A university robotics lab and its student club need one home service robot, for teaching and for a yearly competition in household tasks. It drives on wheels and has an arm. It follows a person, takes spoken orders, and fetches light things from floor, table and shelf. People across the room must see where it is looking and what it is pointing at.

It works in dry rooms on hard floors and low carpet. Students build and repair it between runs with hand tools. The club has a saw, a pillar drill, a press, a small lathe and a small mill, and can buy work in. The robot carries the club's 10 inch notebook, 250 by 172 mm, which must come off by hand. One push on a button must stop all driven motion, and the raised parts and the load must not drop.

| Need | Target or limit |
|---|---|
| Quantity | 1 a year |
| Payload in the hand | 0.5 kg |
| Width of object | up to 90 mm |
| Pick-up range | lying on the floor (gripped 50 mm up) to a shelf 1.0 m high |
| Reach past the base over a 750 mm table | 600 mm |
| Change from floor to shelf height | 8 s at most |
| Travelling speed | 0.7 m/s |
| Door sill crossed | 8 mm |
| Base on the floor, wheels in any position | 450 mm wide, 850 mm long at most |
| Height | 1.4 m packed for transport, 1.95 m in use, at most |
| Mass | 45 kg at most, for two people to carry |
| Main supply | 24 V |
| Bought parts and bought-in work, without notebook | about €20,000 |

The designer's answer:

**Floor, table and shelf with one short arm**

The hardest load case is not the half kilogram. It is the spread of heights. On the floor the hand must point straight down. Over a table it should lie level, to close round a standing can, and the elbow must not foul the table's edge.

My first idea is a fixed shoulder. To serve both floor and shelf it would sit about 730 mm high, with 475 mm from shoulder to wrist. That arm could be built, but its shoulder is below a 750 mm table top, so the elbow would hang under the table. The cameras would also stay at one height. I choose a lift, which carries arm, cameras and head together.

The links become 215 mm and 190 mm, with 274 mm from wrist to grip: 679 mm in all. The lift has 500 mm of travel and moves the shoulder between 623 and 1,123 mm. With the shoulder at 1,000 mm and the hand level 76 mm above a table, 600 mm past the base, the elbow is about 830 mm high and clears the table. At the bottom of travel, a hand pointing down grips 50 mm above the floor with its tips at least 17 mm clear.

The lift is a 40 by 40 slotted mast on four blocks and two 15 mm rails. About 85 N rides on it, payload included. If all of it hung 300 mm ahead of the rails, that would be 25 N m. Over the blocks' 152 mm spacing and two rails, each block sees 84 N, which is little for this size.

A trapezoidal screw of 2 mm lead would lock itself, but 500 mm in 8 s needs 1,900 rpm. A 12 by 10 ball screw does 100 mm/s at 600 rpm. It can be driven backwards, so it needs a brake: 85 N × 10 mm / 2π is 0.14 N m, and the power-off brake on its top end holds 0.5 N m. The 0.28 N m motor gives about 150 N of lift.

**Five places on the floor**

Four omnidirectional wheels would need four motors and controllers, and their small rollers dislike sills. The budget decides for two driven 195 mm wheels with castors. At 470 degrees a second they give 0.80 m/s.

The weight lies roughly over the drive axle, so the robot needs support ahead and behind. If every castor were rigid, a front castor on an 8 mm sill would lift the drive wheels 5 mm off the floor. So only the front one is rigid, because it takes the outstretched arm and every stop. Each of the two rear ones rides on a plunger with 19 mm of travel, a spring and an oil damper. The spring gives about 1 N/mm and is fitted 34 mm short, so it starts near 35 N. Driving forwards, the front wheel touches 196 mm ahead of the axle and the rear ones 380 mm behind, so an 8 mm sill asks 8 × 380 / 196 = 15.5 mm of the plungers.

The base is a folded 1.5 mm tub. Each wheel's middle lies 28 mm outside its wall, and I don't want the wall to carry that moment. Two 26 by 3 mm ties join both axle housings into one beam.

**What each joint must hold**

The payload alone puts 0.5 × 9.81 × 0.679 = 3.3 N m on the shoulder. With the arm's own weight I estimate 8.7 N m there, 4.8 at the elbow and 2.2 at the wrist, with the arm stretched level. One large bus servo gives 5.6 N m continuously. That is enough for the elbow but not for the shoulder, so two work the shoulder back to back, for 11.2 N m. A lighter one with 2.8 N m works the wrist. The small roll servo gives 0.8 N m, which holds the payload up to 160 mm off its axis.

A servo's output shaft should not carry the arm's bending. Each fork therefore has one cheek on the horn and the other on a second horn or an idler bearing. At the yaw axis a thin 30 by 37 bearing takes the upper end. Two 4 mm dowels carry each large horn's torque. They have pull threads, so a servo can be changed from outside.

In the hand, two toothed links close the fingers together, and outer links keep them parallel from 0 to 100 mm. The servo's 1.5 N m, shared by two 90 mm links, gives 8.3 N a pad. At a friction of 0.6, two pads hold 10 N, twice the payload. The grip servo has a brake, so a stop does not drop the load.

**Made once, by students**

For one robot, any mould or press tool is lost money. Forks milled from solid would also eat the budget. I use three cheap families instead:

- Frames are 20 series slotted aluminium profile, sawn and tapped M5 in the cores.
- Brackets, panels and forks are 5052 aluminium, cut by laser and bent. The shoulder and elbow forks are 5 mm thick; the yaw and wrist forks are 3 mm.
- Rounded covers, palm and fingers are sintered PA12, where hollows and bosses cost nothing extra.

Turning and milling are kept for round parts, bearing seats and the lift's blocks. The flat covers at the castors and on the housing's sides are white ABS sheet, mostly held by tape. Servos, rails, screw, scanners, cameras and wheels are bought.

High on the mast, in front of it, sits a small figure with a cube head that pans and tilts and two arms that point. People read that more easily than a moving camera. Bowed, the head pulls on its tilt joint with about 0.07 N m, and without power a plain servo might let it sag. The tilt therefore has the same braked servo as the gripper. The pan axis stands upright, so no weight turns it. A directional microphone above it points forward.

**Power and moving wires**

A 24 V lithium pack feeds lift, servos, scanners and cameras. Their peaks add up to 25 A, and the pack gives 30 A. The wheels use two 12 V lead batteries, low in the base. The price is a second charger. The stop button drops two contactors in series, which cut the lift, the servos and the wheel motors.

Nine leads rise in a duct and run through a cable chain of 40 mm bend radius to the mast. The arm's leads cross each joint near its axis, and the gripper's lead coils round the wrist to allow ±150 degrees of roll.

The base is built first, then the column with its lift, the castor frames, sensors, arm and head, then wiring, covers and wheels, and last the lead batteries and the arm's sleeves. The batteries slide in and out at the rear through their own door.

**Check against the brief**

- Quantity, 1: met; no piece needs an injection mould or a press tool.
- Payload, 0.5 kg: met on continuous torque by my weight estimate. The elbow has the least margin, 4.8 of 5.6 N m.
- Object width: met, 100 mm.
- Floor to shelf: met. For the 1.0 m shelf the arm must be nearly straight, or the elbow dips below the shelf and the base has to stand back.
- Reach over the table: met, 683 mm stretched.
- Height change: met, 5 s plus ramps.
- Speed: met, 0.80 m/s.
- Sill, 8 mm: the travel suffices; grip and climbing are to be tested, with the arm drawn in. A 10 mm sill would use up the plungers.
- Base: met, 384 mm wide and 728 mm long with the castors swung out.
- Height: met, 1.24 m lowered and 1.74 m raised.
- Mass: met by estimate; the pieces add up to about 38 kg. To be weighed.
- 24 V main supply: met for lift, arm, scanners and cameras; the wheel motors and the sonars run on 12 V.
- Notebook: met; it sits on hook tape.
- Repair between runs with hand tools: not shown. A large servo comes off once its screws, dowels and any idler pin are out, but the dowels are set again in retaining compound. A change has to be timed, curing included.
- Stop and holding: missed at the wheels, wrist roll and the small figure's arms; the rest is to be tested. Lift, shoulder, elbow, wrist pitch, gripper and the figure's head tilt have brakes. Wrist roll has none, so an off-centre load may turn. The gripper's braked servo would reach 47 mm from the roll axis, 10 mm past the wrist ring and against the sleeve, so sleeve and lead have to be laid out anew round it. The figure's arms may sag: each pulls with about 0.005 N m, and a trial must show what friction holds that. Before release these joints must hold without power. The drive wheels have no brake either and may roll on a little. Before release they need braking that works without power, at no more than their rated torque. The motors' backs are 7 mm apart, too close for a brake. Resistors that the stop switches across the windings are the likely way; their size has to be worked out from the motor's data, and the stopping distance tried. The model has none of these three remedies yet.
- Following a person, hearing and pointing across a room, and driving on carpet: to be tested.
- Cost: not costed. Two driven wheels, bent sheet and stock profile serve it. Before release, bought parts and bought-in work have to be priced and added up against the €20,000.

Some limits are left to software. The column's slot is open at the front, so the driver lowers the mast by its own weight only and stops when it lags. With the loaded arm out I estimate that the robot tips above about 3 m/s² of braking. The wheels' rated torque gives 82 N, or 2.2 m/s² at 38 kg, but their peak gives twice that, so braking must stay at the rated torque.

design.py (build123d, millimetres) builds the pieces and their assembly, and ends with product, the parts list, where each made piece names the folder of its shop programs. Its other words: bodies: what moves as one, the first standing still; joins: how the copies of a body hold; joints: a tree, each at 0 in the pose drawn; stops: copies that meet at the end of a range; loops: pins that close a linkage; couples: gears, screws, belts and cables; rolls: how it runs on the floor; springs: their two ends; cables: drawn only; order: each copy with the way it comes from, and how far; show: about six seconds of the product at work; along: threaded on before the wire is fixed; slings: cloth or cord fast to two bodies; yearly: how many are made in a year; spec: the ratings, loads, sizes and flows of such a product; drives: what moves each axis; tools: tool points with their payload; unit: two parts of one bought reducer or screw. Part 1 of 5:

FILE: design.py
"""ASAHI, a home service robot: wheeled base, lifting mast, one arm with a parallel gripper, and a pointing avatar.

The robot faces -y and +x is its left. Pieces that exist once are drawn from the robot's datum, the floor under the
middle of the drive axle; the others from their own joint or seat.
"""

import math
from collections import defaultdict
from contextlib import contextmanager

from build123d import *


UP, DOWN, LEFT, RIGHT, FORE, AFT = (0, 0, 1), (0, 0, -1), (1, 0, 0), (-1, 0, 0), (0, -1, 0), (0, 1, 0)
SIDES, HANDS = (-1, 1), ("right", "left")
CUT, KEEP = Mode.SUBTRACT, Mode.INTERSECT


def seats(way, points, along=None):
    """Places for screw heads or holes, z pointing out of the work; along: the groove under them."""
    return [Location(Plane(p, x_dir=along, z_dir=way)) for p in points]


def both(*points):
    """Each point and its twin on the other side."""
    return [(s * x, y, z) for x, y, z in points for s in SIDES]


def flanks(*points, along=None):
    """Seats on both flanks, facing outward."""
    return [at for s in SIDES for at in seats((s, 0, 0), [(s * x, y, z) for x, y, z in points], along)]


def circle_of(d, count, z, start=45):
    return [(d / 2 * math.cos(a), d / 2 * math.sin(a), z) for a in (math.radians(start + 360 * k / count) for k in range(count))]


def within(frame, places):
    return [frame * at for at in places]


def under(places, depth):
    return [at * Pos(0, 0, -depth) for at in places]


# ---------------------------------------------------------------- stock and standard sizes
THIN, SHEET, PLATE, COVER = 1.5, 2, 3, 5
CLEAR = {2: 2.2, 2.5: 2.9, 3: 3.4, 4: 4.5, 5: 5.5, 6: 6.6, 10: 10.5}
SLIDING_FIT = 0.02
PRESS_FIT, SMALL_PRESS_FIT = 0.01, 0.006  # interference of a bearing's ring: k5 on a shaft, N7 in a bore; on shafts up to 10
STACK_PLAY = 0.6  # where a cut or printed piece stands between two others
SEAM = 1
PILOT, CLINCH_HOLE = 2.3, 5.4  # for a 2.9 tapping screw; for an M4 clinch nut
CELL, CORE, END_THREAD = 20, 4.2, 14  # 20 series slotted profile, cores tapped M5
GROOVE = [(3.1, 0), (3.1, 1.8), (5.5, 1.8), (5.5, 3.4), (2.8, 6.1)]  # half width and depth
LIP = GROOVE[1][1]

# ---------------------------------------------------------------- base
WHEEL_D, WHEEL_W, RIM_D, SPOKES, TREADS = 195, 47, 108, 7, 40
AXLE_Z = WHEEL_D / 2
TUB_X, TUB_FRONT, TUB_BACK, TUB_Z, TUB_FLANGE = 140, -90, 175, 62, 20
TUB_IN, FLOOR_Z = TUB_X - THIN, TUB_Z + THIN
NOSE_X, NOSE_Y, TAIL_X, TAIL_Y, LAP = 82, -130, 95, 228, 24
DECK_Z, DECK_X, DECK_SKIRT = 245, 190, 13
DECK_EDGE = [(DECK_X, 107), (DECK_X, -82), (105, -175)]
TUB_TOP = DECK_Z - SHEET
RING_Z, SONAR_Z, SONAR_D, SONAR_SINK, RING_WALL = 187, 213, 38, 4, 6
RING_EDGE = [(TUB_X, -45), (TUB_X, -95), (104.5, -137.5), (55, -166), (0, -175)]
GRILLE_D, GRILLE_Z, GRILLE_PITCH = 46, 128, 4.4
HOUSING_D, HOUSING_L, SPIGOT_D, MOTOR_D, MOTOR_L, MOTOR_PCD, MOTOR_BOSS = 54, 36, 32, 51, 99, 40, 24  # wheel drive
TIE_Y, TIE_H, TIE_SCREW_Z, TIE_THREAD, TIE_DRILL = 26, 26, (-6, -29), 8.2, 9.5  # two ties on flats of both axle housings make one beam of them, which takes the wheels' moment off the tub's walls
AXLE_D, AXLE_COLLAR, AXLE_BEARING_D, AXLE_BEARING_W, AXLE_IN = 15 + PRESS_FIT, 19, 28 - PRESS_FIT, 7, -31  # 6902 bearings
AXLE_SEAT_D, AXLE_SEAT, AXLE_END, AXLE_BORE, AXLE_BORE_L, AXLE_THREAD, SET_SCREW_Z = 12, 6, 43.5, 8, 21, 16, (-20.5, -14)
KEY_W, KEY_L, KEY_Z, KEY_DEPTH = 4, 20, 19, 2.5  # DIN 6885 A 4 x 4 x 20, tight in a P9 keyway
WHEEL_IN, WASHER_T = 6, 1.6
BATTERY = (65, 151, 94)  # 12 V 7 Ah
BATTERY_Y, BATTERY_PLAY, STRAP_X, STRAP_Y, STRAP_W, STRAP_GAP = 149, 1.5, 67, 135, 40, 3.5  # the batteries slide out aft from under their strap
DOOR_X, DOOR_TOP, DOORWAY_X, DOORWAY_TOP = 88, 198, 70, 190
BATTERY_PAD = (56, 36)  # foam in the strap and on the door, squeezed by a third against the batteries
POLE_X, POLE_Y = 22.5, BATTERY[1] / 2 - 12.5  # 4.8 mm blades, just inside the door
CONTROLLER_Y, STANDOFF_L = -78, 10
VIA = (80, 10, 115)  # cable way through deck and adapter plate: half width, from y, to y
DECK_WINDOW = (75, -112, -58)  # under the adapter plate, for lightness

AXLES = [Location(Plane((s * TUB_IN, 0, AXLE_Z), x_dir=FORE, z_dir=(s, 0, 0))) for s in SIDES]
AXLE_SET_SCREWS, HOUSING_KEY_WAYS = (seats(LEFT, [(d / 2, 0, z) for z in SET_SCREW_Z]) for d in (AXLE_COLLAR, 2 * TIE_Y))
MOTOR_SCREWS = seats(UP, circle_of(MOTOR_PCD, 4, THIN + SHEET))
TIE_TAPS = flanks(*[(TIE_Y, 0, z) for z in TIE_SCREW_Z])
TIE_SCREWS = under([axle * at for axle in AXLES for at in TIE_TAPS], -PLATE)
NOSE_SCREWS = flanks((TUB_X, -40, 80), (TUB_X, TUB_FRONT + 13, 160))  # the lower one faces the hollow of the wheel's hub
TAIL_SCREWS, TRUSS_SCREWS = flanks((TUB_X, TUB_BACK - 12, 220)), flanks((TUB_X + COVER, TUB_BACK - 12, 88))
DOOR_SCREWS = seats(AFT, both(*[(DOORWAY_X + 10, TAIL_Y + THIN, z) for z in (80, 140)]))
TUB_SEAM_Y = 121
STRAP_SCREWS = seats(DOWN, both((STRAP_X + 14, STRAP_Y, TUB_Z)))  # from under the floor
STRAP_GRIP = THIN + COVER + THIN
CONTROLLER_FEET = both((60, CONTROLLER_Y - 30, FLOOR_Z), (60, CONTROLLER_Y + 30, FLOOR_Z))
SONAR_BOARD_AT = Location(Plane((STANDOFF_L - TUB_IN, 41, 222), x_dir=AFT, z_dir=LEFT))  # inside the right flank
SONAR_BOARD_HOLES = [(-35, -9), (35, 9)]
SONAR_BOARD_FEET = within(SONAR_BOARD_AT, seats(UP, [(u, v, -STANDOFF_L) for u, v in SONAR_BOARD_HOLES]))
RING_SCREWS = seats(UP, both((131, -51, DECK_Z), (105, -128, DECK_Z)))
FOOT_Z = DECK_Z + PLATE
DECK_SCREWS = seats(UP, both((TUB_X - 12, -20, FOOT_Z), (TUB_X - 12, 90, FOOT_Z)))
NOSE_SLANT = Vector(NOSE_X - TUB_IN, NOSE_Y - TUB_FRONT).normalized()
GRILLE = Plane((-(TUB_IN + NOSE_X) / 2, (TUB_FRONT + NOSE_Y) / 2, GRILLE_Z), x_dir=(-NOSE_SLANT.X, NOSE_SLANT.Y, 0), z_dir=(NOSE_SLANT.Y, NOSE_SLANT.X, 0))
RING_PATH = [*RING_EDGE, *[(-x, y) for x, y in RING_EDGE[-2::-1]]]
SONARS = [Location(Plane(((a[0] + b[0]) / 2, (a[1] + b[1]) / 2, SONAR_Z), z_dir=(a[1] - b[1], b[0] - a[0], 0))) for a, b in zip(RING_PATH, RING_PATH[1:])]

# ---------------------------------------------------------------- castors
CASTOR_D, CASTOR_W, CASTOR_H, TRAIL, STEM_L, NUT_H = 100, 24, 137, 26, 40, 8.4
SPACER_D, SPACER_L, SHIM_T, SHIMS = 22, 15, 2, 2  # washers level the front castor with the drive wheels
FRONT_CASTOR, REAR_CASTOR = (0, -222), (106, 354)
CASTORS = {"front castor": Pos(*FRONT_CASTOR, CASTOR_H) * Rot(0, 0, 45),  # x points the way that the wheel trails
           **{f"{side} castor": Pos(s * REAR_CASTOR[0], REAR_CASTOR[1], CASTOR_H) * Rot(0, 0, -90) for s, side in zip(SIDES, HANDS)}}
FRONT_LEG, REAR_LEG = (52, -268), (130, 300)
CASTOR_SEAT = CASTOR_H + SPACER_L + SHIMS * SHIM_T
CASTOR_PLATE_Z = CASTOR_SEAT + COVER
ARCH = [(72, CASTOR_SEAT), (66, CASTOR_SEAT + 36)]  # the batteries pass under the rear castor plate
# The front castor is rigid: it takes the outstretched arm and every stop. Each rear one rides on a damped plunger, which its spring holds down on a stop with 35 N.
# They give way to a sill or a ramp with 54 N at most, so that the drive wheels keep their load
CASTOR_TRAVEL, PLUNGER_L = CASTOR_SEAT - CASTOR_H, DECK_Z - CASTOR_SEAT
PLUNGER_D, PLUNGER_RIM, PLUNGER_THREAD, SPRING_POCKET, SPRING_FLOOR = 19.95, 27, 25, 15.5, 43
GUIDE_D, GUIDE_BORE, GUIDE_SPIGOT, GUIDE_FLANGE, GUIDE_FLANGE_T = 28, 22.98, 4, 42, 4
GUIDE_Z = CASTOR_PLATE_Z - GUIDE_SPIGOT
GUIDE_L = CASTOR_H + PLUNGER_L - PLATE - GUIDE_Z
BUSH_BORE, BUSH_D, BUSH_L = 20, 23, 15
DAMPER_D, DAMPER_L, DAMPER_FLANGE, DAMPER_FLANGE_T, DAMPER_ROD, DAMPER_STUD = 10, 43, 15, 2, 4, 7  # it stands inside the spring, which holds its flange on the pocket's floor
DAMPER_REACH = DECK_Z - CASTOR_H - SPRING_FLOOR
CASTOR_SPRING = {"wire": 1.4, "outer": 14.5, "active_coils": 17, "free_length": 97, "fitted_length": DAMPER_REACH - DAMPER_FLANGE_T, "ends": "closed"}
PLUNGERS, GUIDES, DAMPER_NUTS = (seats(UP, both((*REAR_CASTOR, z))) for z in (CASTOR_H, GUIDE_Z, FOOT_Z))
GUIDE_SCREWS = seats(UP, circle_of(35, 4, GUIDE_SPIGOT + GUIDE_FLANGE_T))
TOMMY_HOLE = seats(LEFT, [(PLUNGER_D / 2, 0, PLUNGER_L - 10)])  # holds the plunger while the castor is screwed in
BOW_X, BOW_Y = FRONT_LEG[0] + CELL / 2, FRONT_LEG[1] - CELL / 2
BOW_ANGLE_Z, BOW_ANGLE_L, BOW_ANGLE_LEGS, BOW_ANGLE_HOLES = 195, 110, (16, 26), (-20, 0, 20)  # on each front leg's corner; the white plates are taped to it
BOW_ANGLES = [Pos(s * BOW_X, BOW_Y, BOW_ANGLE_Z) * Rot(0, 180 * (s < 0), 0) for s in SIDES]
BOW_ANGLE_SCREWS = seats(LEFT, [(THIN, CELL / 2, z) for z in BOW_ANGLE_HOLES], UP)
BOW_CHEEK = [(-263, 238, 6), (-168, 238, 4), (-168, 184), (NOSE_Y - 1, 184), (NOSE_Y - 1, 58, 3), (-141, 58, 3), (-263, 158, 3)]
BOW_STRIP, BOW_TAB = (12, TUB_Z, 181), (21, 42, 138, 176)  # width, foot and top; the seam from and to, foot and top
TRUSS_EDGE = [(344, 244), (344, 138, 10), (282, 134, 14), (247, 75, 14), (155, 76, 6), (155, 99, 6), (198, 104, 40), (229, 140, 60), (237, 174, 20), (312, 232), (312, 244)]
TRUSS_WINDOWS = [[(320, 214, 3), (320, 160, 4), (270, 172, 3)], [(292, 147, 2), (262, 137, 2), (260, 156, 2)]]
FRONT_LEG_SCREWS = seats(DOWN, both((*FRONT_LEG, CASTOR_SEAT)))
REAR_LEG_SCREWS = seats(DOWN, both((*REAR_LEG, CASTOR_SEAT)))
LEG_TOP_SCREWS = seats(UP, both((*FRONT_LEG, FOOT_Z), (*REAR_LEG, FOOT_Z)))
BOW_SCREWS = seats(FORE, both((40, NOSE_Y - COVER, 136)))
TRUSS_LEG_SCREWS = flanks((TUB_X + COVER, REAR_LEG[1], 210), along=UP)

# ---------------------------------------------------------------- column
COLUMN_X, COLUMN_FRONT, COLUMN_BACK, COLUMN_H, SLOT_X = 100, -180, 148, 720, 54
COLUMN_TOP = FOOT_Z + COLUMN_H
CAP_Z = COLUMN_TOP + PLATE
POST_X = 65
POSTS = both((POST_X, COLUMN_FRONT + THIN + CELL / 2, 0), (POST_X, COLUMN_BACK - THIN - CELL / 2, 0))
WINDOWS = [[(88, 903), (-68, 903), (-68, 866), (70, 716), (88, 728)], [(-51, 766), (-68, 755), (-68, 437), (-54, 425), (84, 563), (84, 599)]]
PANE = (-82, 102, 412, 916)
PANEL_SCREWS = seats(FORE, both((POST_X, COLUMN_FRONT, 312), (POST_X, COLUMN_FRONT, 898)), UP) + seats(AFT, both((POST_X, COLUMN_BACK, 312)), UP)
PANEL_HOLES = seats(FORE, [(79, COLUMN_FRONT, 538 + 115 * k) for k in range(3)])
BOSS_FLOOR = 3.5
GUARD_X, GUARD_Y, GUARD_Z, GUARD_BLOCK_L = 77, -255, (338, 420), 46
GUARD_LIP = (55, 11)  # half width, and the height of the notches beside it
GUARD_BLOCK_SCREWS = seats(FORE, both(*[(POST_X, COLUMN_FRONT - BOSS_FLOOR, z) for z in (350, 385)]), UP)
GUARD_SCREWS = flanks(*[(GUARD_X, y, z) for y in (-187, -218) for z in (367, 403)])
LOW_SCANNER = Pos(0, -217, FOOT_Z)
LOW_SCANNER_SCREWS = seats(DOWN, both((20, -20, -PLATE), (20, 20, -PLATE)))
BACK_COVER_Z, BACK_COVER_DEPTH = (458, 698), 22
BACK_COVER_SCREWS = seats(AFT, both(*[(POST_X, COLUMN_BACK + BOSS_FLOOR, z) for z in (480, 676)]), UP)

# ---------------------------------------------------------------- notebook holder
BAR_L, BAR_Y, BAR_Z, TRAY_Y, TRAY_Z = 260, COLUMN_BACK + CELL / 2, (711, 958), 348, 722
GUSSET = [(137, 981, 8), (137, 700, 12), (300, 700, 12), (300, 738, 12), (236, 796, 150), (190, 872, 300), (169, 981, 8)]
GUSSET_WINDOW = [(175, 731, 6), (262, 731, 2), (206, 792, 100), (175, 858, 1)]  # the notebook's side ports are reached through it
NOTEBOOK_W, NOTEBOOK_PORT = 250, (30, 14.5)
NOTEBOOK_AT = Pos(0, BAR_Y + CELL / 2 + 2 * SHEET, TRAY_Z)
PLUG_AT = NOTEBOOK_AT * Pos(-NOTEBOOK_W / 2, *NOTEBOOK_PORT)  # the low scanner's lead ends in the right port
PLUG_EDGE = [(-9, -4.5, 1), (32, -4.5, 1), (32, 4.5, 1), (28, 10), (9, 38, 1), (-1, 32, 1), (15, 4.5), (-9, 4.5, 1)]
HOLDER_WINDOW = (-80, 80, 745, 915)  # between the column and the notebook's screen
BAR_SINK, TRAY_BAR = GROOVE[-1][1], (284, TRAY_Z - SHEET - CELL / 2)  # heads bear on the groove's floor; a third bar carries the tray
BAR_SCREWS = seats(AFT, both(*[(POST_X, BAR_Y + CELL / 2 - BAR_SINK, z) for z in BAR_Z]), UP)
BAR_HOLES = seats(AFT, [(0, CELL / 2, BAR_L / 2 + s * POST_X) for s in SIDES])
TRAY_SCREWS = seats(AFT, both((105, BAR_Y + CELL / 2 + SHEET, BAR_Z[0])), LEFT)
GUSSET_SCREWS = flanks(*[(BAR_L / 2 + COVER, y, z) for y, z in (*[(BAR_Y, z) for z in BAR_Z], TRAY_BAR)])

# ---------------------------------------------------------------- rear housing and fenders
BOX_X, BOX_FRONT, BOX_BACK, BOX_H = 187, 112, 332, 205
BOX_TOP = FOOT_Z + BOX_H
LID_Z = BOX_TOP + THIN
BOX_POSTS = both((BOX_X - CELL / 2, BOX_FRONT + CELL / 2 + THIN, 0), (BOX_X - CELL / 2, BOX_BACK - CELL / 2, 0))
BOX_SIDE = [(108, 229, 3), (338, 227, 22), (338, 451, 8), (108, 451, 3)]
LID_SCREWS = seats(UP, [(x, y, LID_Z) for x, y, _ in BOX_POSTS])
HATCH_SCREWS = seats(AFT, both(*[(BOX_X - CELL / 2, BOX_BACK + THIN, z) for z in (275, 425)]), UP)
SWITCH_X, SWITCH_Z, SOCKET_Z, SWITCH_D, SOCKET_D = (-120, -40, -80), 400, 362, 16, 12  # 24 V switch, 12 V switch and reset; under the first a keyed charging socket, under the second a barrel socket
SWITCHES = seats(AFT, [(x, BOX_BACK + THIN, SWITCH_Z) for x in SWITCH_X])
SOCKETS = seats(AFT, [(x, BOX_BACK + THIN, SOCKET_Z) for x in SWITCH_X[:2]])
FUSE_X, FUSE_L = -8, 34  # beside the 12 V switch and the barrel socket, a fuse for each
FUSES = seats(AFT, [(FUSE_X, BOX_BACK + THIN, z) for z in (SWITCH_Z, SOCKET_Z)], RIGHT)
STOP_AT, HUB_AT = Pos(-148, 272, LID_Z), Pos(-60, 268, LID_Z)
STOP_SCREWS = seats(DOWN, [(-20, -27, -THIN), (20, 27, -THIN)])
HUB_SCREWS = seats(DOWN, both((44, 0, -THIN)))
USB_PORT, HUB_INLET = (13, 5.5), (0, 20)
HUB_PORTS = [(15 * u, v) for v in (-12, 4) for u in range(-2, 3)]  # underneath, over a window in the lid
HUB_LAMP = seats(FORE, [(-42, -33, 16)])
ADAPTER_AT = Pos(20, 268, BOX_TOP) * Rot(180, 0, 0)
LID_VIA, BRAKE_VIA = (-150, 150), (36, -6)
GROMMET_HOLE, GROMMET_BORE, GROMMET_FLANGE = 6, 4, 9
SLIT_HOLE, SLIT_BORE, SLIT_FLANGE = 12, 8, 14  # a slit grommet goes round its lead after the plug has passed the hole
GRIP_HOLE, GRIP_FLATS = 10, 9  # strain relief bushing for a 5 mm cord
FENDER_X, FENDER_Y, FENDER_R, FENDER_WALL, FENDER_WINDOW_X = 160, 94, 198, 5, (124, 156)
FENDER_WINDOWS = [(0, 56.5), (59.5, 87)]  # degrees from upright
FENDER_NOTCH = (-24, 51, 9)  # from y, to y, height
FENDER_SCREWS = seats(DOWN, both((152, -60, TUB_TOP), (152, 85, TUB_TOP)))
PACK_AT, BOARD_AT = Pos(0, 200, FOOT_Z), Pos(-68, 284, FOOT_Z + STANDOFF_L)
DRIVER_AT, CONTACTORS_AT = Pos(130, 198, FOOT_Z), [Pos(x, 265, FOOT_Z) for x in (62, 112)]
PACK, DRIVER, CONTACTOR, EAR = (150, 68, 72), (56, 54, 26), (45, 58, 57), 12
CONTACTOR_SCREWS = seats(UP, [(-17.5, 25, PLATE), (17.5, -25, PLATE)])
CONTACTOR_POLES, CONTACTOR_ROW, CONTACTOR_DECK = [8.5 * k for k in range(-2, 3)], 16, 42  # three main poles, the mirror contact and the coil
BOARD_L, BOARD_W, BOARD_T, BOARD_INSET, FUSE_PEG, PLUG_TOP, RAIL_PLUG_PITCH = 190, 80, 1.6, 5, (-62.5, 7), 10, 5.7
BOARD_PLUGS = {"pack": (-82, 18), "contactors": (-42, 20),
               **{name: (u, 31) for name, u in (("driver", -15), ("shoulder", 2), ("elbow", 17), ("hand", 44), ("avatar", 59), ("pointers", 74))},
               **{name: (u, -31) for name, u in (("charge", -80), ("switch", -68), ("hub", -54), ("scanner", -42), ("stop", -15), ("reset", 3), ("mirror", 16), ("coils", 43), ("enable", 59), ("bus", 76))}}
RAIL_PLUG_PEGS = [tuple(Vector(BOARD_PLUGS["contactors"]) + (s * 8.02, -3.18)) for s in SIDES]  # Mega-Fit 76829
BOARD_HOLES = [((BOARD_L - 2 * BOARD_INSET) * (k / 3 - 0.5), s * (BOARD_W / 2 - BOARD_INSET), 0) for k in range(4) for s in SIDES]
BOARD_FEET = under(within(BOARD_AT, seats(UP, BOARD_HOLES)), STANDOFF_L)


def ears(size):
    return seats(UP, both((size[0] / 2 + EAR / 2, 0, PLATE)))


UNIT_SCREWS = within(PACK_AT, ears(PACK)) + within(DRIVER_AT, ears(DRIVER)) + [contactor * at for contactor in CONTACTORS_AT for at in CONTACTOR_SCREWS]

# ---------------------------------------------------------------- lift
LIFT_DOWN, LIFT_UP, LEAD = 230, 270, 10
SPINE_X, SPINE_Y = 39, -31
RAIL_Y, SPINE_BACK = SPINE_Y - CELL, SPINE_Y + CELL
RAIL_L, RAIL_Z, RAIL_PITCH, RAIL_SEAT, BLOCK_H = 700, 258, 40, 5.5, 16  # miniature 15 rail
RAIL_HOLES = [10 + RAIL_PITCH * k for k in range(18)]
BLOCK_Z = (510, 662)
BLOCK_HOLES = [(u, v, BLOCK_H) for u in (-10, 10) for v in (-12.5, 12.5)]
RAILS = seats(FORE, both((SPINE_X, RAIL_Y, RAIL_Z)), UP)
BLOCKS = seats(FORE, both(*[(SPINE_X, RAIL_Y, z) for z in BLOCK_Z]), UP)
STRIP_W = 8
CARRIAGE_X, CARRIAGE_T, CARRIAGE_Z = 58, 6, (486, 690)
CARRIAGE_Y = RAIL_Y - BLOCK_H
MAST_BACK = CARRIAGE_Y - CARRIAGE_T
MAST_Y, MAST_FRONT, MAST_TOP = MAST_BACK - CELL, MAST_BACK - 2 * CELL, 1340
SCREW_Y, SCREW_D, NUT_D, NUT_Z, NUT_FLANGE, NUT_L = -41, 12, 24, 650, 8, 34
NUT_SEAT = NUT_D + STACK_PLAY  # the nut is run down to the fixed bearing, finds its place and is then tightened
SCREW_AXIS = Pos(0, SCREW_Y, 0)
NUT_HOLES = [(u, v) for u in (-8, 8) for v in (-14, 14)]
LIFT_MOTOR_Z, LIFT_MOTOR_HOLES, LIFT_SHAFT_L = 345, 31, 20
COUPLING_L, COUPLING_HUB, COUPLING_GRIP = 25, 8, 7.5  # each shaft ends in its hub, short of the disc that slides between them
COUPLING_Z = LIFT_MOTOR_Z + LIFT_SHAFT_L - COUPLING_GRIP
BLOCK_X, FOOT_BLOCK_Z, FOOT_BLOCK_H, FOOT_BEARING_D, FOOT_BEARING_W, FOOT_LIP_D = 22, 388, 19, 26, 8, 22
FOOT_BLOCK_TOP = FOOT_BLOCK_Z + FOOT_BLOCK_H
FOOT_BLOCK_REACH, NUT_BLOCK_BACK, NUT_BLOCK_H = SPINE_BACK - SCREW_Y, 21, 24
COUPLING_SCREWS = seats(LEFT, [(8, 0, COUPLING_HUB / 2), (9.5, 0, COUPLING_L - COUPLING_HUB / 2)])
FOOT_COVER_HOLES = [(u, v) for u in (-16, 16) for v in (-16, 16)]
HEAD_BLOCK, HEAD_BEARING_D, BRAKE_PCD, BRAKE_L = (96, 50, 10), 22, 40, 25  # H7: the 608's outer ring floats
HEAD_WAY_D, HEAD_WAY_OFFSET = HEAD_BEARING_D + 2, 3  # the top plate goes down over the 608 and is pushed forward, so that the hole's rim stops the outer ring
SPINE_ENDS = both((SPINE_X, SPINE_Y - CELL / 2, 0), (SPINE_X, SPINE_Y + CELL / 2, 0))
LIFT_BRACKET_SCREWS = seats(AFT, both(*[(SPINE_X, SPINE_BACK + PLATE, z) for z in (365, 400)]), UP)
FOOT_BLOCK_SCREWS = seats(AFT, both((12, SPINE_BACK + PLATE, FOOT_BLOCK_Z + FOOT_BLOCK_H / 2)))
LIFT_MOTOR_SCREWS = within(SCREW_AXIS, seats(UP, circle_of(LIFT_MOTOR_HOLES * math.sqrt(2), 4, LIFT_MOTOR_Z + PLATE)))
CARRIAGE_SCREWS = [block * Pos(u, v, w + CARRIAGE_T) for block in BLOCKS for u, v, w in BLOCK_HOLES]
MAST_SCREWS = seats(AFT, both(*[(CELL / 2, CARRIAGE_Y, z) for z in (505, 630)]), UP)
NUT_BLOCK_SCREW_X = 17
NUT_BLOCK_SCREWS = seats(AFT, both((NUT_BLOCK_SCREW_X, SCREW_Y + NUT_BLOCK_BACK + PLATE, NUT_Z + NUT_FLANGE + NUT_BLOCK_H / 2)))
LIMIT_SCREWS = seats(LEFT, [(SPINE_X + CELL / 2 + 7, SPINE_Y - CELL / 2, z) for z in (BLOCK_Z[0] - LIFT_DOWN - 10, BLOCK_Z[1] + LIFT_UP + 10)], UP)
BUFFER_H = 8
CHAIN_W, CHAIN_H, CHAIN_R, CHAIN_Y, CHAIN_Z, CHAIN_PITCH, CHAIN_FOOT = 32, 22, 40, 54, 1166, 18, 22
CHAIN_FIXED_Y, CHAIN_MOVING_Y = CHAIN_Y + CHAIN_R, CHAIN_Y - CHAIN_R
CHAIN_WAY = (CHAIN_W / 2, CHAIN_H / 2)  # the end brackets overhang the plates' edges, and the cables touch only plastic
CHAIN_FIXED_SCREWS = seats(UP, both((CHAIN_FOOT, CHAIN_FIXED_Y, CAP_Z + PLATE)))
CHAIN_MOVING_SCREWS = seats(UP, both((CHAIN_FOOT, CHAIN_MOVING_Y, CARRIAGE_Z[1] + PLATE)))
DUCT_W, DUCT_L = 25, 430  # the fixed cables rise in it, on the left rear post and 65 behind all that moves
DUCT_AT = Pos(POST_X, COLUMN_BACK - THIN - CELL - DUCT_W / 2, 440)
HOOD_X = 55
HOOD_EDGE = [(-70, CAP_Z), (-2, CAP_Z), (-2, 998, 4), (-22, 1014, 40), (-70, 1017, 3)]
HOOD_SCREWS = seats(UP, both((HOOD_X + 5, -36, CAP_Z + PLATE)))

# ---------------------------------------------------------------- bus servos
BIG_NOSE, BIG_TAIL, BIG_W, BIG_H, BIG_HORN, BIG_PCD = 20, 58, 40, 46, 26.5, 22
BIG_BOSS, BIG_HORN_D, BIG_THREAD = 35, 30, 7
BIG_SIDE_HOLES = [(u, w) for u in (22.5, 42.5) for w in (-15, 15)]
BIG_FRONT_HOLES = [(u, v, BIG_H / 2) for u in (24, 38) for v in (-14, 14)]
BUS_PLUG, BACK_SOCKET, FLANK_SOCKET = (10, 6, 8), (47, 9), 32.5  # keyed, 3 poles of 8.5 A; two sockets lie in the back and one in each flank
HORN_HOLES = [p for k, p in enumerate(circle_of(BIG_PCD, 8, 0, 0)) if k % 4]
DOWEL_D, HORN_DOWELS, HORN_SHIM = 4, circle_of(BIG_PCD, 2, 0, 0), 0.5  # two dowels centre each yoke and take its torque; the shoulder's shims are picked to fill its fork
DOWEL_SEAT, DOWEL_SLIP = DOWEL_D + 0.1, DOWEL_D + 0.02  # a dowel slides into its horn by hand; in cheek and hub it is set in medium retaining compound, which fills the play
DOWEL_LENGTHS, DOWEL_PULL, DOWEL_PULL_L = (10, 14), 2.5, 5  # to change a servo, a screw in this thread draws each dowel from outside
SMALL_NOSE, SMALL_TAIL, SMALL_W, SMALL_H, SMALL_HORN, SMALL_PCD = 11, 35, 28, 34, 3, 16
SMALL_FRONT_HOLES = [(u, v, 0) for u in (18, 30) for v in (-10, 10)]
SMALL_BACK_HOLES = [(u, v, -SMALL_H) for u in (-6, 6) for v in (-8, 8)]
SMALL_SIDE_HOLES = [(u, SMALL_W / 2, w) for u in (10, 24) for w in (-26, -8)]
IDLER_D, IDLER_SEAT, IDLER_W, IDLER_PILOT, IDLER_STEP = 8, 16 - PRESS_FIT, 5, 7, 2.5  # flanged 688 bearing
IDLER_JOURNAL, IDLER_END = IDLER_D - SLIDING_FIT, IDLER_STEP + IDLER_W
IDLER_COLLAR, IDLER_FLOAT, IDLER_SINK, IDLER_BORE, IDLER_PULL, IDLER_PULL_L = 10, 0.3, 6, 3.3, 4, 6  # the bearing floats on its pin, which an M4 screw draws out
IDLER_TOP = IDLER_END + IDLER_FLOAT + 1
YAW_PLATE_R, YAW_PLATE_END, YAW_PLATE_T, YAW_PLATE_SINK = 22.5, 44, 8, 3.2
YAW_SEAT, YAW_BEARING_W, YAW_JOURNAL, YAW_COLLAR = 37 - PRESS_FIT, 4, 30 + PRESS_FIT, 32.4  # a 6706 bearing and the idler take the arm's weight and tilting moment off the servo's shaft
YAW_PLATE_TOP = BIG_H / 2 + YAW_PLATE_T
YAW_HUB_TOP = YAW_PLATE_TOP + 1
RING_D, RING_H, RING_SEAT, RING_LIP_D, THIN_BEARING_W, RING_SINK = 74, 11, 32 - PRESS_FIT, 29, 7, 4  # 6804 bearing
RING_PILOTS = [(0, v, 0) for v in (-26, 26)]
WRIST_FLANGE, WRIST_BOSS, WRIST_WINDOW = 4, 36, 12  # the gripper's lead coils round the boss
_, WRIST_VIA, *WRIST_WINDOWS = circle_of(54, 6, WRIST_FLANGE, 0)
HUB_D, HUB_COLLAR, HUB_BORE, HUB_WALL, HUB_WASHER_D = 20, 23, 8, 5.5, 21.6
HUB_JOURNAL = HUB_D + PRESS_FIT
HUB_SCREWS_AT = seats(UP, circle_of(SMALL_PCD, 4, RING_H + HUB_WALL))
MICRO_EARS = (-19.2, 8.6)


def side_screws(t, sides=SIDES):
    """Screws through a sheet into the flanks of a large servo."""
    return [at for s in sides for at in seats((0, s, 0), [(u, s * (BIG_W / 2 + t), w) for u, w in BIG_SIDE_HOLES])]


def on_horn(points, z):
    return seats(UP, [(u, v, z) for u, v, _ in points])


# ---------------------------------------------------------------- arm; a link hangs along -z from its joint
YAW_Y, YAW_Z, SHOULDER_REACH, SHOULDER_Z = -252, 825, 50, 853
UPPER_L, FORE_L = 215, 190
SHOULDER_ANGLE, ELBOW_ANGLE, WRIST_ANGLE = 16, 20, 46
YOKE_R, SHOULDER_WEB, ELBOW_WEB, WRIST_WEB, CLAMP_WEB = 16, 71, 51, 34, 64  # outer faces, from the joint
YOKE_T = 5  # of the shoulder's and the elbow's yoke, which bear the servos' peak torque
UPPER_COVER, FORE_COVER = (78, 66, 22, 73, 137), (70, 58, 20, 62, 130)  # width, depth, corner, from, to
UPPER_LANDS, FORE_LAND, LAND, REAR_LAND = (93, 129), 68, 3, 2.4  # where the sleeves' hook tape sits
COVER_SCREW_AT, UPPER_BOSS, FORE_BOSS = 100, 5, 20
UPPER = Pos(0, YAW_Y - SHOULDER_REACH, SHOULDER_Z) * Rot(-SHOULDER_ANGLE, 0, 0)
FOREARM = UPPER * Pos(0, 0, -UPPER_L) * Rot(-ELBOW_ANGLE, 0, 0)
WRIST = FOREARM * Pos(0, 0, -FORE_L) * Rot(-WRIST_ANGLE, 0, 0)
HAND = WRIST * Location(Plane((0, 0, 0), x_dir=DOWN, z_dir=FORE))
YAW_SERVO = Location(Plane((0, YAW_Y, YAW_Z), x_dir=AFT, z_dir=UP))
PITCH_SERVOS = seats(RIGHT, [(-BIG_H / 2, YAW_Y - SHOULDER_REACH, SHOULDER_Z)], DOWN) + seats(LEFT, [(BIG_H / 2, YAW_Y - SHOULDER_REACH, SHOULDER_Z)], DOWN)
YAW_WEB_SCREWS = [servo * at for servo, s in zip(PITCH_SERVOS, (-1, 1)) for at in side_screws(PLATE, [s])]
LINK_SERVO = Location(Plane((0, 0, 0), x_dir=UP, z_dir=LEFT))
ROLL_SERVO = Location(Plane((0, 0, -WRIST_WEB - SMALL_H), x_dir=FORE, z_dir=DOWN))
ROLL_SCREWS = within(ROLL_SERVO, seats(DOWN, [(u, v, w - PLATE) for u, v, w in SMALL_BACK_HOLES]))
SHOULDER_CHEEK = [(MAST_BACK - 2, 828, 3), (MAST_BACK - 2, 882, 3), (-196, 882, 3), (-203, 846, 3), (-238, 846, 3), (-238, 804, 3), (-200, 804, 3), (-180, 828, 3)]
CHEEK_SCREWS = flanks(*[(CELL + PLATE, MAST_Y + u, z) for u in (-CELL / 2, CELL / 2) for z in (838, 872)], along=UP)

# Sleeves: the first and the second seam as (y, z), half width, fullness, depth of the gathers, and depth of a pleat on each seam from this row to the next.
# The pleats hold the cloth for the joint's whole range. The shoulder's hem is taped only at its top; under the arm it is free, and swings with the arm outside the servos' tails.
SHOULDER_SLEEVE = [(-276, 787, -276, 883, 58, 4, 0, 0, 0), (-282, 784, -282, 884, 58, 4, 0, 0, 0), (-284.5, 781, -312, 884, 61, 3.6, 5, 0, 4), (-286, 777, -342, 860, 61, 3.4, 9, 0, 6),
                   (-286.5, 774, -358, 824, 61, 3.4, 9, 0, 7), (-287, 771.5, -364, 786, 59, 3.6, 4, 0, 0), (-288, 769, -364, 773, 48, 3.4, 0, 0, 0),
                   (-289, 767, -364, 767, 42, 3.4, 0, 0, 0), (-291.5, 759, -366.5, 759, 42, 3.4, 0, 0, 0)]
ELBOW_SLEEVE = [(-299, 733, -374, 733, 42, 3.4, 0, 0, 0), (-301.5, 724, -376.5, 724, 42, 3.4, 0, 12, 6), (-305, 706, -382, 706, 45, 3.2, 7, 22, 9), (-311, 686, -389, 686, 47, 3, 11, 16, 10),
                (-316, 664, -397, 664, 47, 2.8, 10, 15, 9), (-316, 642, -409, 642, 49, 2.6, 10, 14, 8), (-318, 622, -421, 622, 49, 2.7, 7, 12, 6), (-336, 606, -433, 604, 44, 2.8, 2, 0, 0),
                (-360, 595, -438, 595, 38, 3.2, 0, 0, 0), (-365.5, 587, -443.5, 587, 38, 3.2, 0, 0, 0)]
WRIST_SLEEVE = [(-451, 577, -373, 577, 38, 3.2, 0, 0, 0), (-457.5, 568, -379.5, 568, 38, 3.2, 0, 13, 4), (-468, 555, -392, 546, 42, 3.2, 6, 15, 8), (-481, 544, -412, 514, 42, 3, 7, 17, 10),
                (-498, 537, -446, 476, 42, 3, 6, 18, 10), (-518, 533, -492, 457, 41, 2.7, 6, 17, 7), (-538, 529, -538, 446.2, 39.5, 2.2, 0, 0, 0), (-544, 528, -544, 445.3, 39.5, 2.2, 0, 0, 0)]
PLEAT = (0, 0.15, 0.85, 1, 0.85, 0.15)  # its rise and fall
SLEEVE_EAR = [(12, 0), (12, 58), (24, 57.7), (42, 55), (42, 47), (23, 47), (23, 0)]  # up from the yaw servo's middle, and out
CLOTH = 1

# ---------------------------------------------------------------- gripper: x forward from the wrist, z up
PALM_X, PALM_END, PALM_H, PALM_DECK, PALM_LID = WRIST_WEB + SMALL_H + RING_H, 150, 34, 4, 2
PALM_VIA, PALM_VIA_D, PALM_SPINE = (-12, -20), 13, 5
MODULE, TEETH, BACKLASH = 2, 17, 0.3
GEAR_X, GEAR_Y, OUTER_X, OUTER_Y, LINK_L, LINK_ANGLE = 110, MODULE * TEETH / 2, 96, 35, 90, 14
GRIP_SERVO = Pos(GEAR_X, GEAR_Y, PALM_DECK - PALM_H + SMALL_H)
GEAR_Z = PALM_DECK - PALM_H + SMALL_H + SMALL_HORN
PIN_D, PIN_L, PIN_SEAT, PIN_PLAY, LINK_PLAY, KNUCKLE_R, LUG_H = 4, 20, 3.96, 4.2, 0.5, 4.6, 9
LINK_REACH = Vector(LINK_L, 0).rotate(Axis.Z, LINK_ANGLE)
FINGER_L, FINGER_H, FINGER_FACE, FINGER_BACK, PAD_T, PAD_L = 121, 37, -3, 7, 20, 62
FINGER_SCREWS = [(40, -22), (40, 22)]
FINGER_ROOT, FINGER_RIM, FINGER_SKIN = 27, 2.5, 1.5
GRIP_X, CAN_D, CAN_H, CAN_FOOT = 274, 68.4, 140, -76
GRIP_TAIL = SMALL_TAIL + 12  # the gripper's servo has a brake, which keeps the foam pads pressed on the load when the power is off; the same servo holds the avatar's head
GRIP_SHUT, GRIP_OPEN = -6.3 - LINK_ANGLE, 26.5 - LINK_ANGLE  # 0 to 100 between the pads

# ---------------------------------------------------------------- sensors, shelf and head
BRACKET_W, CAMERA_BRACKET_Z, SCANNER_BRACKET_Z = 39, 896, 943
CAMERA_W, CAMERA_D, CAMERA_H, TRIPOD_D = 180, 35, 25, 6.35  # 1/4-20 UNC socket
LOW_CAMERA = Pos(0, -298, CAMERA_BRACKET_Z)
TOP_CAMERA = Pos(0, -362, 1051) * Rot(33, 0, 0)
TOP_SCANNER = Pos(0, -160, SCANNER_BRACKET_Z)
TOP_SCANNER_SCREWS = seats(DOWN, [(-12, -15, -PLATE), (12, 15, -PLATE)])
CAMERA_BRACKET_SCREWS = seats(FORE, both((CELL / 2, MAST_FRONT - COVER, CAMERA_BRACKET_Z - 23)), UP)
SCANNER_BRACKET_SCREWS = seats(FORE, both((CELL / 2, MAST_FRONT - PLATE, SCANNER_BRACKET_Z - 22)), UP)
CHEEK_T, SHELF_X, SHELF_Z, SHELF_END = 6, 46, 1028, -372
SHELF_EDGE = [(-77, 1079, 3), (-117, 1078, 20), (-162, 1064, 40), (-378, 1033, 7), (-378, 1004, 4), (-142, 1017, 10), (-108, 999, 8), (-107, 976, 3), (-77, 976, 3)]
SHELF_CAPS = flanks((SHELF_X, -177, 1054))  # they stand on the cheeks like capped screws
SHELF_SCREWS = seats(FORE, both(*[(CELL / 2, MAST_FRONT - COVER, z) for z in (1040, 1062)]), UP)
SHELF_END_SCREWS = seats(FORE, both((28, SHELF_END - SHEET, 1016)))
STAND_SCREWS = seats(DOWN, both((12, -357, SHELF_Z - PLATE)))
SHROUD_X, SHROUD_BACK, SHROUD_CHIN = 52, -28, 1279
SHROUD_TOP = MAST_TOP + COVER
SHROUD_EDGE = [(SHROUD_BACK, SHROUD_TOP, 3), (-165, SHROUD_TOP, 3), (-166, 1267, 4), (-187, 1255, 25), (-211, 1195, 100), (-238, 1145, 34), (-325, 1139, 7), (-325, 1119, 5),
               (-151, 1121, 3), (-151, 1171, 12), (-136, 1191, 20), (-122, 1264, 16), (-104, SHROUD_CHIN, 8), (-42, SHROUD_CHIN, 6), (SHROUD_BACK, 1294, 6)]
SHROUD_SCREWS = seats(UP, both(*[(CELL / 2, MAST_Y + s * CELL / 2, SHROUD_TOP) for s in SIDES]))
TRUSS_X, TRUSS_Y, STAGE_Z = SHROUD_X - CHEEK_T - 0.5, -163, 1127
STAGE_SCREWS = seats(FORE, both(*[(37, TRUSS_Y, z) for z in (1306, 1286, 1150)], *[(x, TRUSS_Y, 1326) for x in (12, 32)]))
AMPLIFIER_AT = Pos(0, -52, MAST_TOP)
AMPLIFIER_SOCKETS = seats(RIGHT, [(-26, 18, -74), (-26, -6, -70)])  # microphone and USB, in the side: the brake hood comes close under it
AMPLIFIER_SCREWS = seats(UP, both((18, 0, COVER)))
PAN_Y, TORSO_W, TORSO_TOP, AVATAR_SHOULDER_Z, AVATAR_ARM_L, AVATAR_ARM_X, BALL_D = -299, 56, 1234, 1221, 60, 19, 24
PAN = Location(Plane((0, PAN_Y, STAGE_Z), x_dir=AFT, z_dir=UP))
AVATAR_SERVOS = [Location(Plane((s * TORSO_W / 2, PAN_Y + 6, AVATAR_SHOULDER_Z), x_dir=UP, z_dir=(s, 0, 0))) for s in SIDES]
AVATAR_ARM_ANGLES = (68, 12)
AVATAR_ARMS = [at * Rot(0, 0, -s * angle) for at, s, angle in zip(AVATAR_SERVOS, SIDES, AVATAR_ARM_ANGLES)]
SPLINE_BORE, SPLINE_SEAT = 4.76, (10, 13)  # on the micro servo's 4.8 spline
NECK_VIA = (-2, PAN_Y + 2)
NECK_SCREWS = seats(UP, [(-17, PAN_Y + v, TORSO_TOP + PLATE) for v in (-4, 9)])
TORSO_VIA_Z = 1165
TILT_Y, TILT_Z, HEAD_ANGLE, HEAD_W, HEAD_D, HEAD_CHIN, HEAD_WALL, FACE_WALL = -305, 1292, 41, 106, 110, -18, 2, 3.5
HEAD = Pos(0, TILT_Y, TILT_Z) * Rot(HEAD_ANGLE, 0, 0)
TILT_SERVO = Location(Plane((SMALL_H / 2, 0, 0), x_dir=UP, z_dir=LEFT))
HEAD_SCREWS = within(TILT_SERVO, seats((0, -1, 0), [(u, -v - PLATE, w) for u, v, w in SMALL_SIDE_HOLES]))
NECK_HORN_SCREWS = seats(LEFT, [(SMALL_H / 2 + SMALL_HORN + PLATE, u, v) for u, v, _ in circle_of(SMALL_PCD, 4, 0)])
EYE_D, EYE_SINK = 34, 1.5
EYES = seats(FORE, both((24.5, -HEAD_D / 2, 49)))
MIC_POST_Y, MIC_POST_L, MIC_D, MIC_L, MIC_X = -140, 55, 19, 250, 29
MIC_BORE = MIC_D + 0.1
MIC_SEAT_Z = SHROUD_TOP + MIC_POST_L
MIC = Pos(0, -343, 1459) * Rot(79, 0, 0)
MIC_SET_SCREW = MIC * Location(Plane((0, MIC_D / 2 + 10, -221), z_dir=AFT))
MIC_EDGE = [(-5, 1408, 4), (-152, 1448, 4), (-174, 1396, 4), (-129, 1378, 10), (-18, 1382, 4)]
MIC_CHEEK_SCREWS = flanks(*[(CELL / 2 + SHEET, MIC_POST_Y, z) for z in (1356, 1372)], along=UP)


# ================================================================ sketches and features that many pieces share
def across(axis, at):
    """The sketch plane square to an axis: (y, z) for x, (x, z) for y, (x, y) for z."""
    return {"x": Plane.YZ.offset(at), "y": Plane.XZ.offset(-at), "z": Plane.XY.offset(at)}[axis]


def outline(points, plane=Plane.XY):
    """A sketch through corners (u, v) or (u, v, radius)."""
    with BuildSketch(plane) as sketch:
        Polygon(*[p[:2] for p in points], align=None)
        for u, v, radius in (p for p in points if len(p) > 2):
            fillet(sketch.vertices().sort_by_distance((u, v, 0))[0], radius)
    return sketch.sketch


def prism(points, axis, start, end, mode=Mode.ADD):
    """Extrudes an outline along an axis."""
    return extrude(outline(points, across(axis, min(start, end))), abs(end - start), dir={"x": LEFT, "y": AFT, "z": UP}[axis], mode=mode)


def frame_of(u0, u1, v0, v1, radius=None):
    return [(u, v, radius) if radius else (u, v) for u, v in ((u0, v0), (u1, v0), (u1, v1), (u0, v1))]


def whole(half):
    """An outline from its half at positive u."""
    return [*half, *[(-p[0], *p[1:]) for p in reversed(half) if p[0]]]


def block(x0, x1, y0, y1, z0, z1, mode=Mode.ADD):
    with Locations(((x0 + x1) / 2, (y0 + y1) / 2, (z0 + z1) / 2)):
        Box(abs(x1 - x0), abs(y1 - y0), abs(z1 - z0), mode=mode)


def rounds(places, d, start, end, mode=Mode.ADD):
    """Cylinders on the z axes of places."""
    with Locations(*[at * Pos(0, 0, (start + end) / 2) for at in places]):
        Cylinder(d / 2, abs(end - start), mode=mode)


def disc(d, start, end, mode=Mode.ADD):
    rounds([Location()], d, start, end, mode)


def holes(places, d, depth, above=0):
    rounds(places, d, above, -depth, CUT)


def drilled(places, d, depth, core, core_depth):
    """Blind tapped or plain holes, which end in the drill's point."""
    holes(places, d, depth)
    holes(places, core, core_depth)
    with Locations(*under(places, core_depth)):
        Cone(0, core / 2, 0.3 * core, align=(Align.CENTER, Align.CENTER, Align.MAX), mode=CUT)


def turned(points):
    """Revolves a half section (diameter, z) about z."""
    revolve(outline([(p[0] / 2, *p[1:]) for p in points], Plane.XZ), Axis.Z)


def bend_radius(t):
    return {PLATE: 4, COVER: 6.5}.get(t, t)


def folded(path, t):
    """Section of a sheet that lies to the left of a path."""
    r = bend_radius(t)
    ways = [(Vector(*b) - Vector(*a)).normalized() for a, b in zip(path, path[1:])]
    near, far = [], []
    for p, a, b in zip(path, [ways[0], *ways], [*ways, ways[-1]]):
        shift = Vector(-a.Y - b.Y, a.X + b.X) * (t / (1 + a.dot(b)))
        turn = a.cross(b).Z
        radii = ((), ()) if abs(turn) < 1e-6 else ((r + t,), (r,)) if turn > 0 else ((r,), (r + t,))
        near.append((*p, *radii[0]))
        far.append((p[0] + shift.X, p[1] + shift.Y, *radii[1]))
    return near + far[::-1]


def at_height(points, z, way=UP):
    return seats(way, [(p[0], p[1], z) for p in points])


def soften(part, x, radius):
    """Rounds the edges that lie on the flanks at plus and minus x."""
    fillet([e for f in part.faces().filter_by(Plane.YZ) if abs(abs(f.center().X) - x) < 1e-3 for e in f.outer_wire().edges()], radius)


def profile_section(nx, ny):
    """Outline, voids and core centres of a slotted profile of nx by ny cells."""
    edge = []
    for turn, (cells, half) in enumerate(((nx, ny), (ny, nx)) * 2):
        width, depth = cells * CELL / 2, half * CELL / 2
        side = [(1 - width, 0)]
        for middle in (CELL * (k + 0.5) - width for k in range(cells)):
            side += [(middle - u, v) for u, v in GROOVE] + [(middle + u, v) for u, v in GROOVE[::-1]]
        edge += [tuple(round(c, 6) for c in Vector(u, v - depth).rotate(Axis.Z, 90 * turn))[:2] for u, v in (*side, (width - 1, 0))]
    arm = [(6.1, 2.8), (2.7, 6.2), (2.7, 8.2), (-2.7, 8.2), (-2.7, 6.2), (-6.1, 2.8)]
    voids = {1: [], 2: [[(s * v, -s * u) for s in SIDES for u, v in arm]],
             4: [[tuple(round(c, 6) for c in Vector(u, v).rotate(Axis.Z, 90 * turn))[:2] for turn in range(4) for u, v in [(6.1, 6.1), *[(u, v + CELL / 2) for u, v in arm]]]]}[nx * ny]
    return edge, voids, [(CELL * (i - (nx - 1) / 2), CELL * (j - (ny - 1) / 2)) for i in range(nx) for j in range(ny)]


def profile(nx, ny, length, ends=(0, 1), cross=()):
    """A length of slotted profile, its cores tapped M5 at the ends."""
    edge, voids, cores = profile_section(nx, ny)
    with BuildPart() as bar:
        prism(edge, "z", 0, length)
        for void in voids:
            prism(void, "z", 0, length, CUT)
        holes(at_height(cores, length), CORE, length)
        for end in ends:
            holes(at_height(cores, end * length, UP if end else DOWN), 5, END_THREAD)
        if cross:
            holes(cross, CLEAR[4], CELL)
            holes(cross, 8, BAR_SINK)
    return bar.part

def flat(points, t, places=(), d=0, windows=(), axis="x"):
    """A flat cut piece with windows and holes."""
    with BuildPart() as piece:
        prism(points, axis, 0, t)
        for window in windows:
            prism(window, axis, 0, t, CUT)
        if places:
            rounds(places, d, -400, 400, CUT)
    return piece.part


def mirrored(part):
    with BuildPart() as piece:
        add(mirror(part, Plane.YZ, mode=Mode.PRIVATE))
    return piece.part


# ================================================================ base
def make_base_tub():
    with BuildPart() as tub:
        prism(folded([(TUB_FLANGE - TUB_X, TUB_TOP), (-TUB_X, TUB_TOP), (-TUB_X, TUB_Z), (TUB_X, TUB_Z), (TUB_X, TUB_TOP), (TUB_X - TUB_FLANGE, TUB_TOP)], THIN), "y", TUB_FRONT, TUB_BACK)
        block(-TUB_X, TUB_X, TUB_FRONT, RING_EDGE[0][1] + STACK_PLAY, RING_Z - STACK_PLAY, TUB_TOP, CUT)
        prism(whole([(NOSE_X, NOSE_Y, 3), (TUB_X - 2 * THIN, TUB_FRONT), (TUB_X - 2 * THIN, TUB_BACK), (TAIL_X, TAIL_Y, 3)]), "z", TUB_Z, FLOOR_Z)
        rounds(AXLES, SPIGOT_D + 0.2, 0, THIN, CUT)
        block(-TUB_X, TUB_X, TUB_SEAM_Y, TUB_SEAM_Y + THIN, TUB_Z + 16, TUB_TOP - 16, CUT)  # the seam of the rear panel is a slit
        holes([axle * at for axle in AXLES for at in MOTOR_SCREWS] + NOSE_SCREWS + TAIL_SCREWS + TRUSS_SCREWS + STRAP_SCREWS, CLEAR[4], 9)
        holes(DECK_SCREWS, CLINCH_HOLE, 8)
        holes(seats(UP, CONTROLLER_FEET) + SONAR_BOARD_FEET, CLEAR[3], THIN)
    return tub.part


def make_front_wall():
    with BuildPart() as wall:
        prism(folded(whole([(-TUB_IN, TUB_FRONT + LAP), (-TUB_IN, TUB_FRONT), (-NOSE_X, NOSE_Y)]), THIN), "z", FLOOR_Z + THIN, RING_Z - STACK_PLAY)
        _, y, z = NOSE_SCREWS[0].position
        for s in SIDES:  # tabs for the lower screws
            prism([(TUB_FRONT + LAP, z - 12), (y + 9, z - 12, 4), (y + 9, z + 12, 4), (TUB_FRONT + LAP, z + 12)], "x", s * TUB_IN, s * (TUB_IN - THIN))
        holes(NOSE_SCREWS + BOW_SCREWS, CLINCH_HOLE, 8)
        with BuildSketch(GRILLE):  # speaker grille
            for v in (GRILLE_PITCH * (k - 4.5) for k in range(10)):
                half = math.sqrt(GRILLE_D**2 / 4 - v**2)
                spans = [(-half, half)] if half < 12 else [(-half, -7), (-5, 5), (7, half)]
                for a, b in spans:
                    with Locations(((a + b) / 2, v)):
                        SlotOverall(b - a, GRILLE_PITCH / 2)
        extrude(amount=PLATE, both=True, mode=CUT)
    return wall.part


def make_rear_wall():
    with BuildPart() as wall:
        prism(folded(whole([(TUB_IN, TUB_BACK - LAP), (TUB_IN, TUB_BACK), (TAIL_X, TAIL_Y)]), THIN), "z", FLOOR_Z + THIN, TUB_TOP - 2 * THIN)
        prism(frame_of(-DOORWAY_X, DOORWAY_X, 0, DOORWAY_TOP, 4), "y", TAIL_Y - THIN, TAIL_Y, CUT)
        holes(TAIL_SCREWS + TRUSS_SCREWS + DOOR_SCREWS, CLINCH_HOLE, 9)
    return wall.part


def make_battery_door():
    with BuildPart() as door:
        prism(frame_of(-DOOR_X, DOOR_X, TUB_Z, DOOR_TOP, 5), "y", TAIL_Y, TAIL_Y + THIN)
        holes(DOOR_SCREWS, CLEAR[4], THIN)
    return door.part


def make_battery_frame():
    width, half = BATTERY[0] + BATTERY_PLAY, (BATTERY[1] + BATTERY_PLAY) / 2
    edge = frame_of(-STRAP_X - 24, STRAP_X + 24, BATTERY_Y - half - 8, STRAP_Y + STRAP_W, 5)
    with BuildPart() as frame:
        prism(edge, "z", FLOOR_Z, FLOOR_Z + COVER)
        prism(frame_of(-width, width, BATTERY_Y - half, BATTERY_Y + half, 2), "z", FLOOR_Z, FLOOR_Z + COVER, CUT)
        holes(STRAP_SCREWS, CLEAR[4], COVER + THIN)
    return frame.part


def make_battery_strap():
    foot, top = FLOOR_Z + COVER, FLOOR_Z + BATTERY[2] + STRAP_GAP
    with BuildPart() as strap:
        prism(folded(whole([(-STRAP_X - 24, foot), (-BATTERY[0] - STRAP_GAP, foot), (-BATTERY[0] - STRAP_GAP, top)]), THIN), "y", STRAP_Y - STRAP_W / 2, STRAP_Y + STRAP_W / 2)
        holes(STRAP_SCREWS, CLINCH_HOLE, STRAP_GRIP)
    return strap.part


def make_battery_pad():
    length, width = BATTERY_PAD
    return flat(frame_of(-length / 2, length / 2, -width / 2, width / 2, 2), COVER, axis="z")


def make_sonar_ring():
    inner = [p[:2] for p in folded(RING_PATH[::-1], RING_WALL)]
    with BuildPart() as ring:
        prism(inner, "z", RING_Z, TUB_TOP - 2)
        prism(RING_PATH, "z", RING_Z, RING_Z + SHEET)
        prism(frame_of(-70, 70, -118, -40, 8), "z", RING_Z, RING_Z + SHEET, CUT)
        rounds(RING_SCREWS, 9, -SHEET, RING_Z - DECK_Z)
        holes(SONARS, SONAR_D + STACK_PLAY, SONAR_SINK)
        holes(SONARS, SONAR_D - 12, RING_WALL)
        holes(RING_SCREWS, PILOT, 14)
    return ring.part


def make_deck():
    bend = 2 * SHEET
    skirt = folded([(-bend - 1, DECK_Z), (0, DECK_Z), (0, DECK_Z - DECK_SKIRT)][::-1], SHEET)
    edge = [p[:2] for p in folded(DECK_EDGE[::-1], bend)[len(DECK_EDGE):]]
    with BuildPart() as deck:
        prism(whole([(TUB_X, TUB_BACK, 3), (TUB_X, edge[0][1], 3), *edge, (edge[-1][0] - 4, DECK_EDGE[-1][1])]), "z", TUB_TOP, DECK_Z)
        for s in SIDES:
            for a, b in zip(edge, edge[1:]):
                a, b = Vector(s * a[0], a[1]), Vector(s * b[0], b[1])
                along = (b - a).normalized()
                out = Vector(-along.Y, along.X) * s
                extrude(outline(skirt, Plane(a + out * bend, x_dir=out, z_dir=out.cross(Vector(UP)))), (b - a).length, dir=along)
        for window in (VIA, DECK_WINDOW):
            prism(frame_of(-window[0], *window, 10), "z", TUB_TOP, DECK_Z, CUT)
        holes(DECK_SCREWS, CLEAR[4], 6)
        holes(RING_SCREWS + FENDER_SCREWS, CLEAR[3], SHEET)
        holes(at_height(POSTS + SPINE_ENDS, DECK_Z), 10, SHEET)
    return deck.part


def make_axle_housing():
    bore, lip = AXLE_BEARING_D, MOTOR_BOSS
    with BuildPart() as housing:
        turned([(lip, -HOUSING_L), (HOUSING_D - 1, -HOUSING_L), (HOUSING_D, 0.5 - HOUSING_L), (HOUSING_D, 0), (SPIGOT_D, 0), (SPIGOT_D, THIN), (bore + 1, THIN), (bore, THIN - 0.5), (bore, AXLE_IN), (lip, AXLE_IN)])
        holes(MOTOR_SCREWS, CLEAR[4], HOUSING_L + 4)
        block(-TIE_Y, TIE_Y, -HOUSING_D, HOUSING_D, -HOUSING_L, THIN, KEEP)
        holes(HOUSING_KEY_WAYS, CLEAR[5], HOUSING_D / 2)
        drilled(TIE_TAPS, 5, TIE_THREAD, 4.2, TIE_DRILL)
    return housing.part


def make_axle_tie():
    half = TUB_IN - STACK_PLAY
    return flat(frame_of(-half, half, AXLE_Z - TIE_H / 2, AXLE_Z + TIE_H / 2, 3), PLATE, TIE_SCREWS, CLEAR[5], axis="y")


def make_axle():
    d, seat = AXLE_D, AXLE_SEAT_D - SLIDING_FIT
    with BuildPart() as axle:
        turned([(0, AXLE_IN), (d - 1, AXLE_IN), (d, AXLE_IN + 0.5), (d, AXLE_IN + AXLE_BEARING_W), (AXLE_COLLAR, AXLE_IN + AXLE_BEARING_W), (AXLE_COLLAR, THIN - AXLE_BEARING_W),
                (d, THIN - AXLE_BEARING_W), (d, AXLE_SEAT - 0.5), (d - 1, AXLE_SEAT), (seat, AXLE_SEAT), (seat, AXLE_END - 0.5), (seat - 1, AXLE_END), (0, AXLE_END)])
        drilled(seats(DOWN, [(0, 0, AXLE_IN)]), AXLE_BORE, AXLE_BORE_L, AXLE_BORE - 0.2, AXLE_BORE_L + 1)
        drilled(seats(UP, [(0, 0, AXLE_END)]), 6, AXLE_THREAD - 3, 5, AXLE_THREAD)
        holes(AXLE_SET_SCREWS, 5, AXLE_COLLAR / 2)
        with BuildSketch(Plane.YZ.offset(AXLE_SEAT_D / 2 - KEY_DEPTH)):
            with Locations((0, KEY_Z)):
                SlotOverall(KEY_L, KEY_W, rotation=90)
        extrude(amount=KEY_W, mode=CUT)
    return axle.part


def make_bearing_retainer():
    with BuildPart() as ring:
        disc(MOTOR_D, THIN, THIN + SHEET)
        disc(round(AXLE_BEARING_D) - 3, THIN, THIN + SHEET, CUT)
        holes(MOTOR_SCREWS, CLEAR[4], SHEET)
    return ring.part
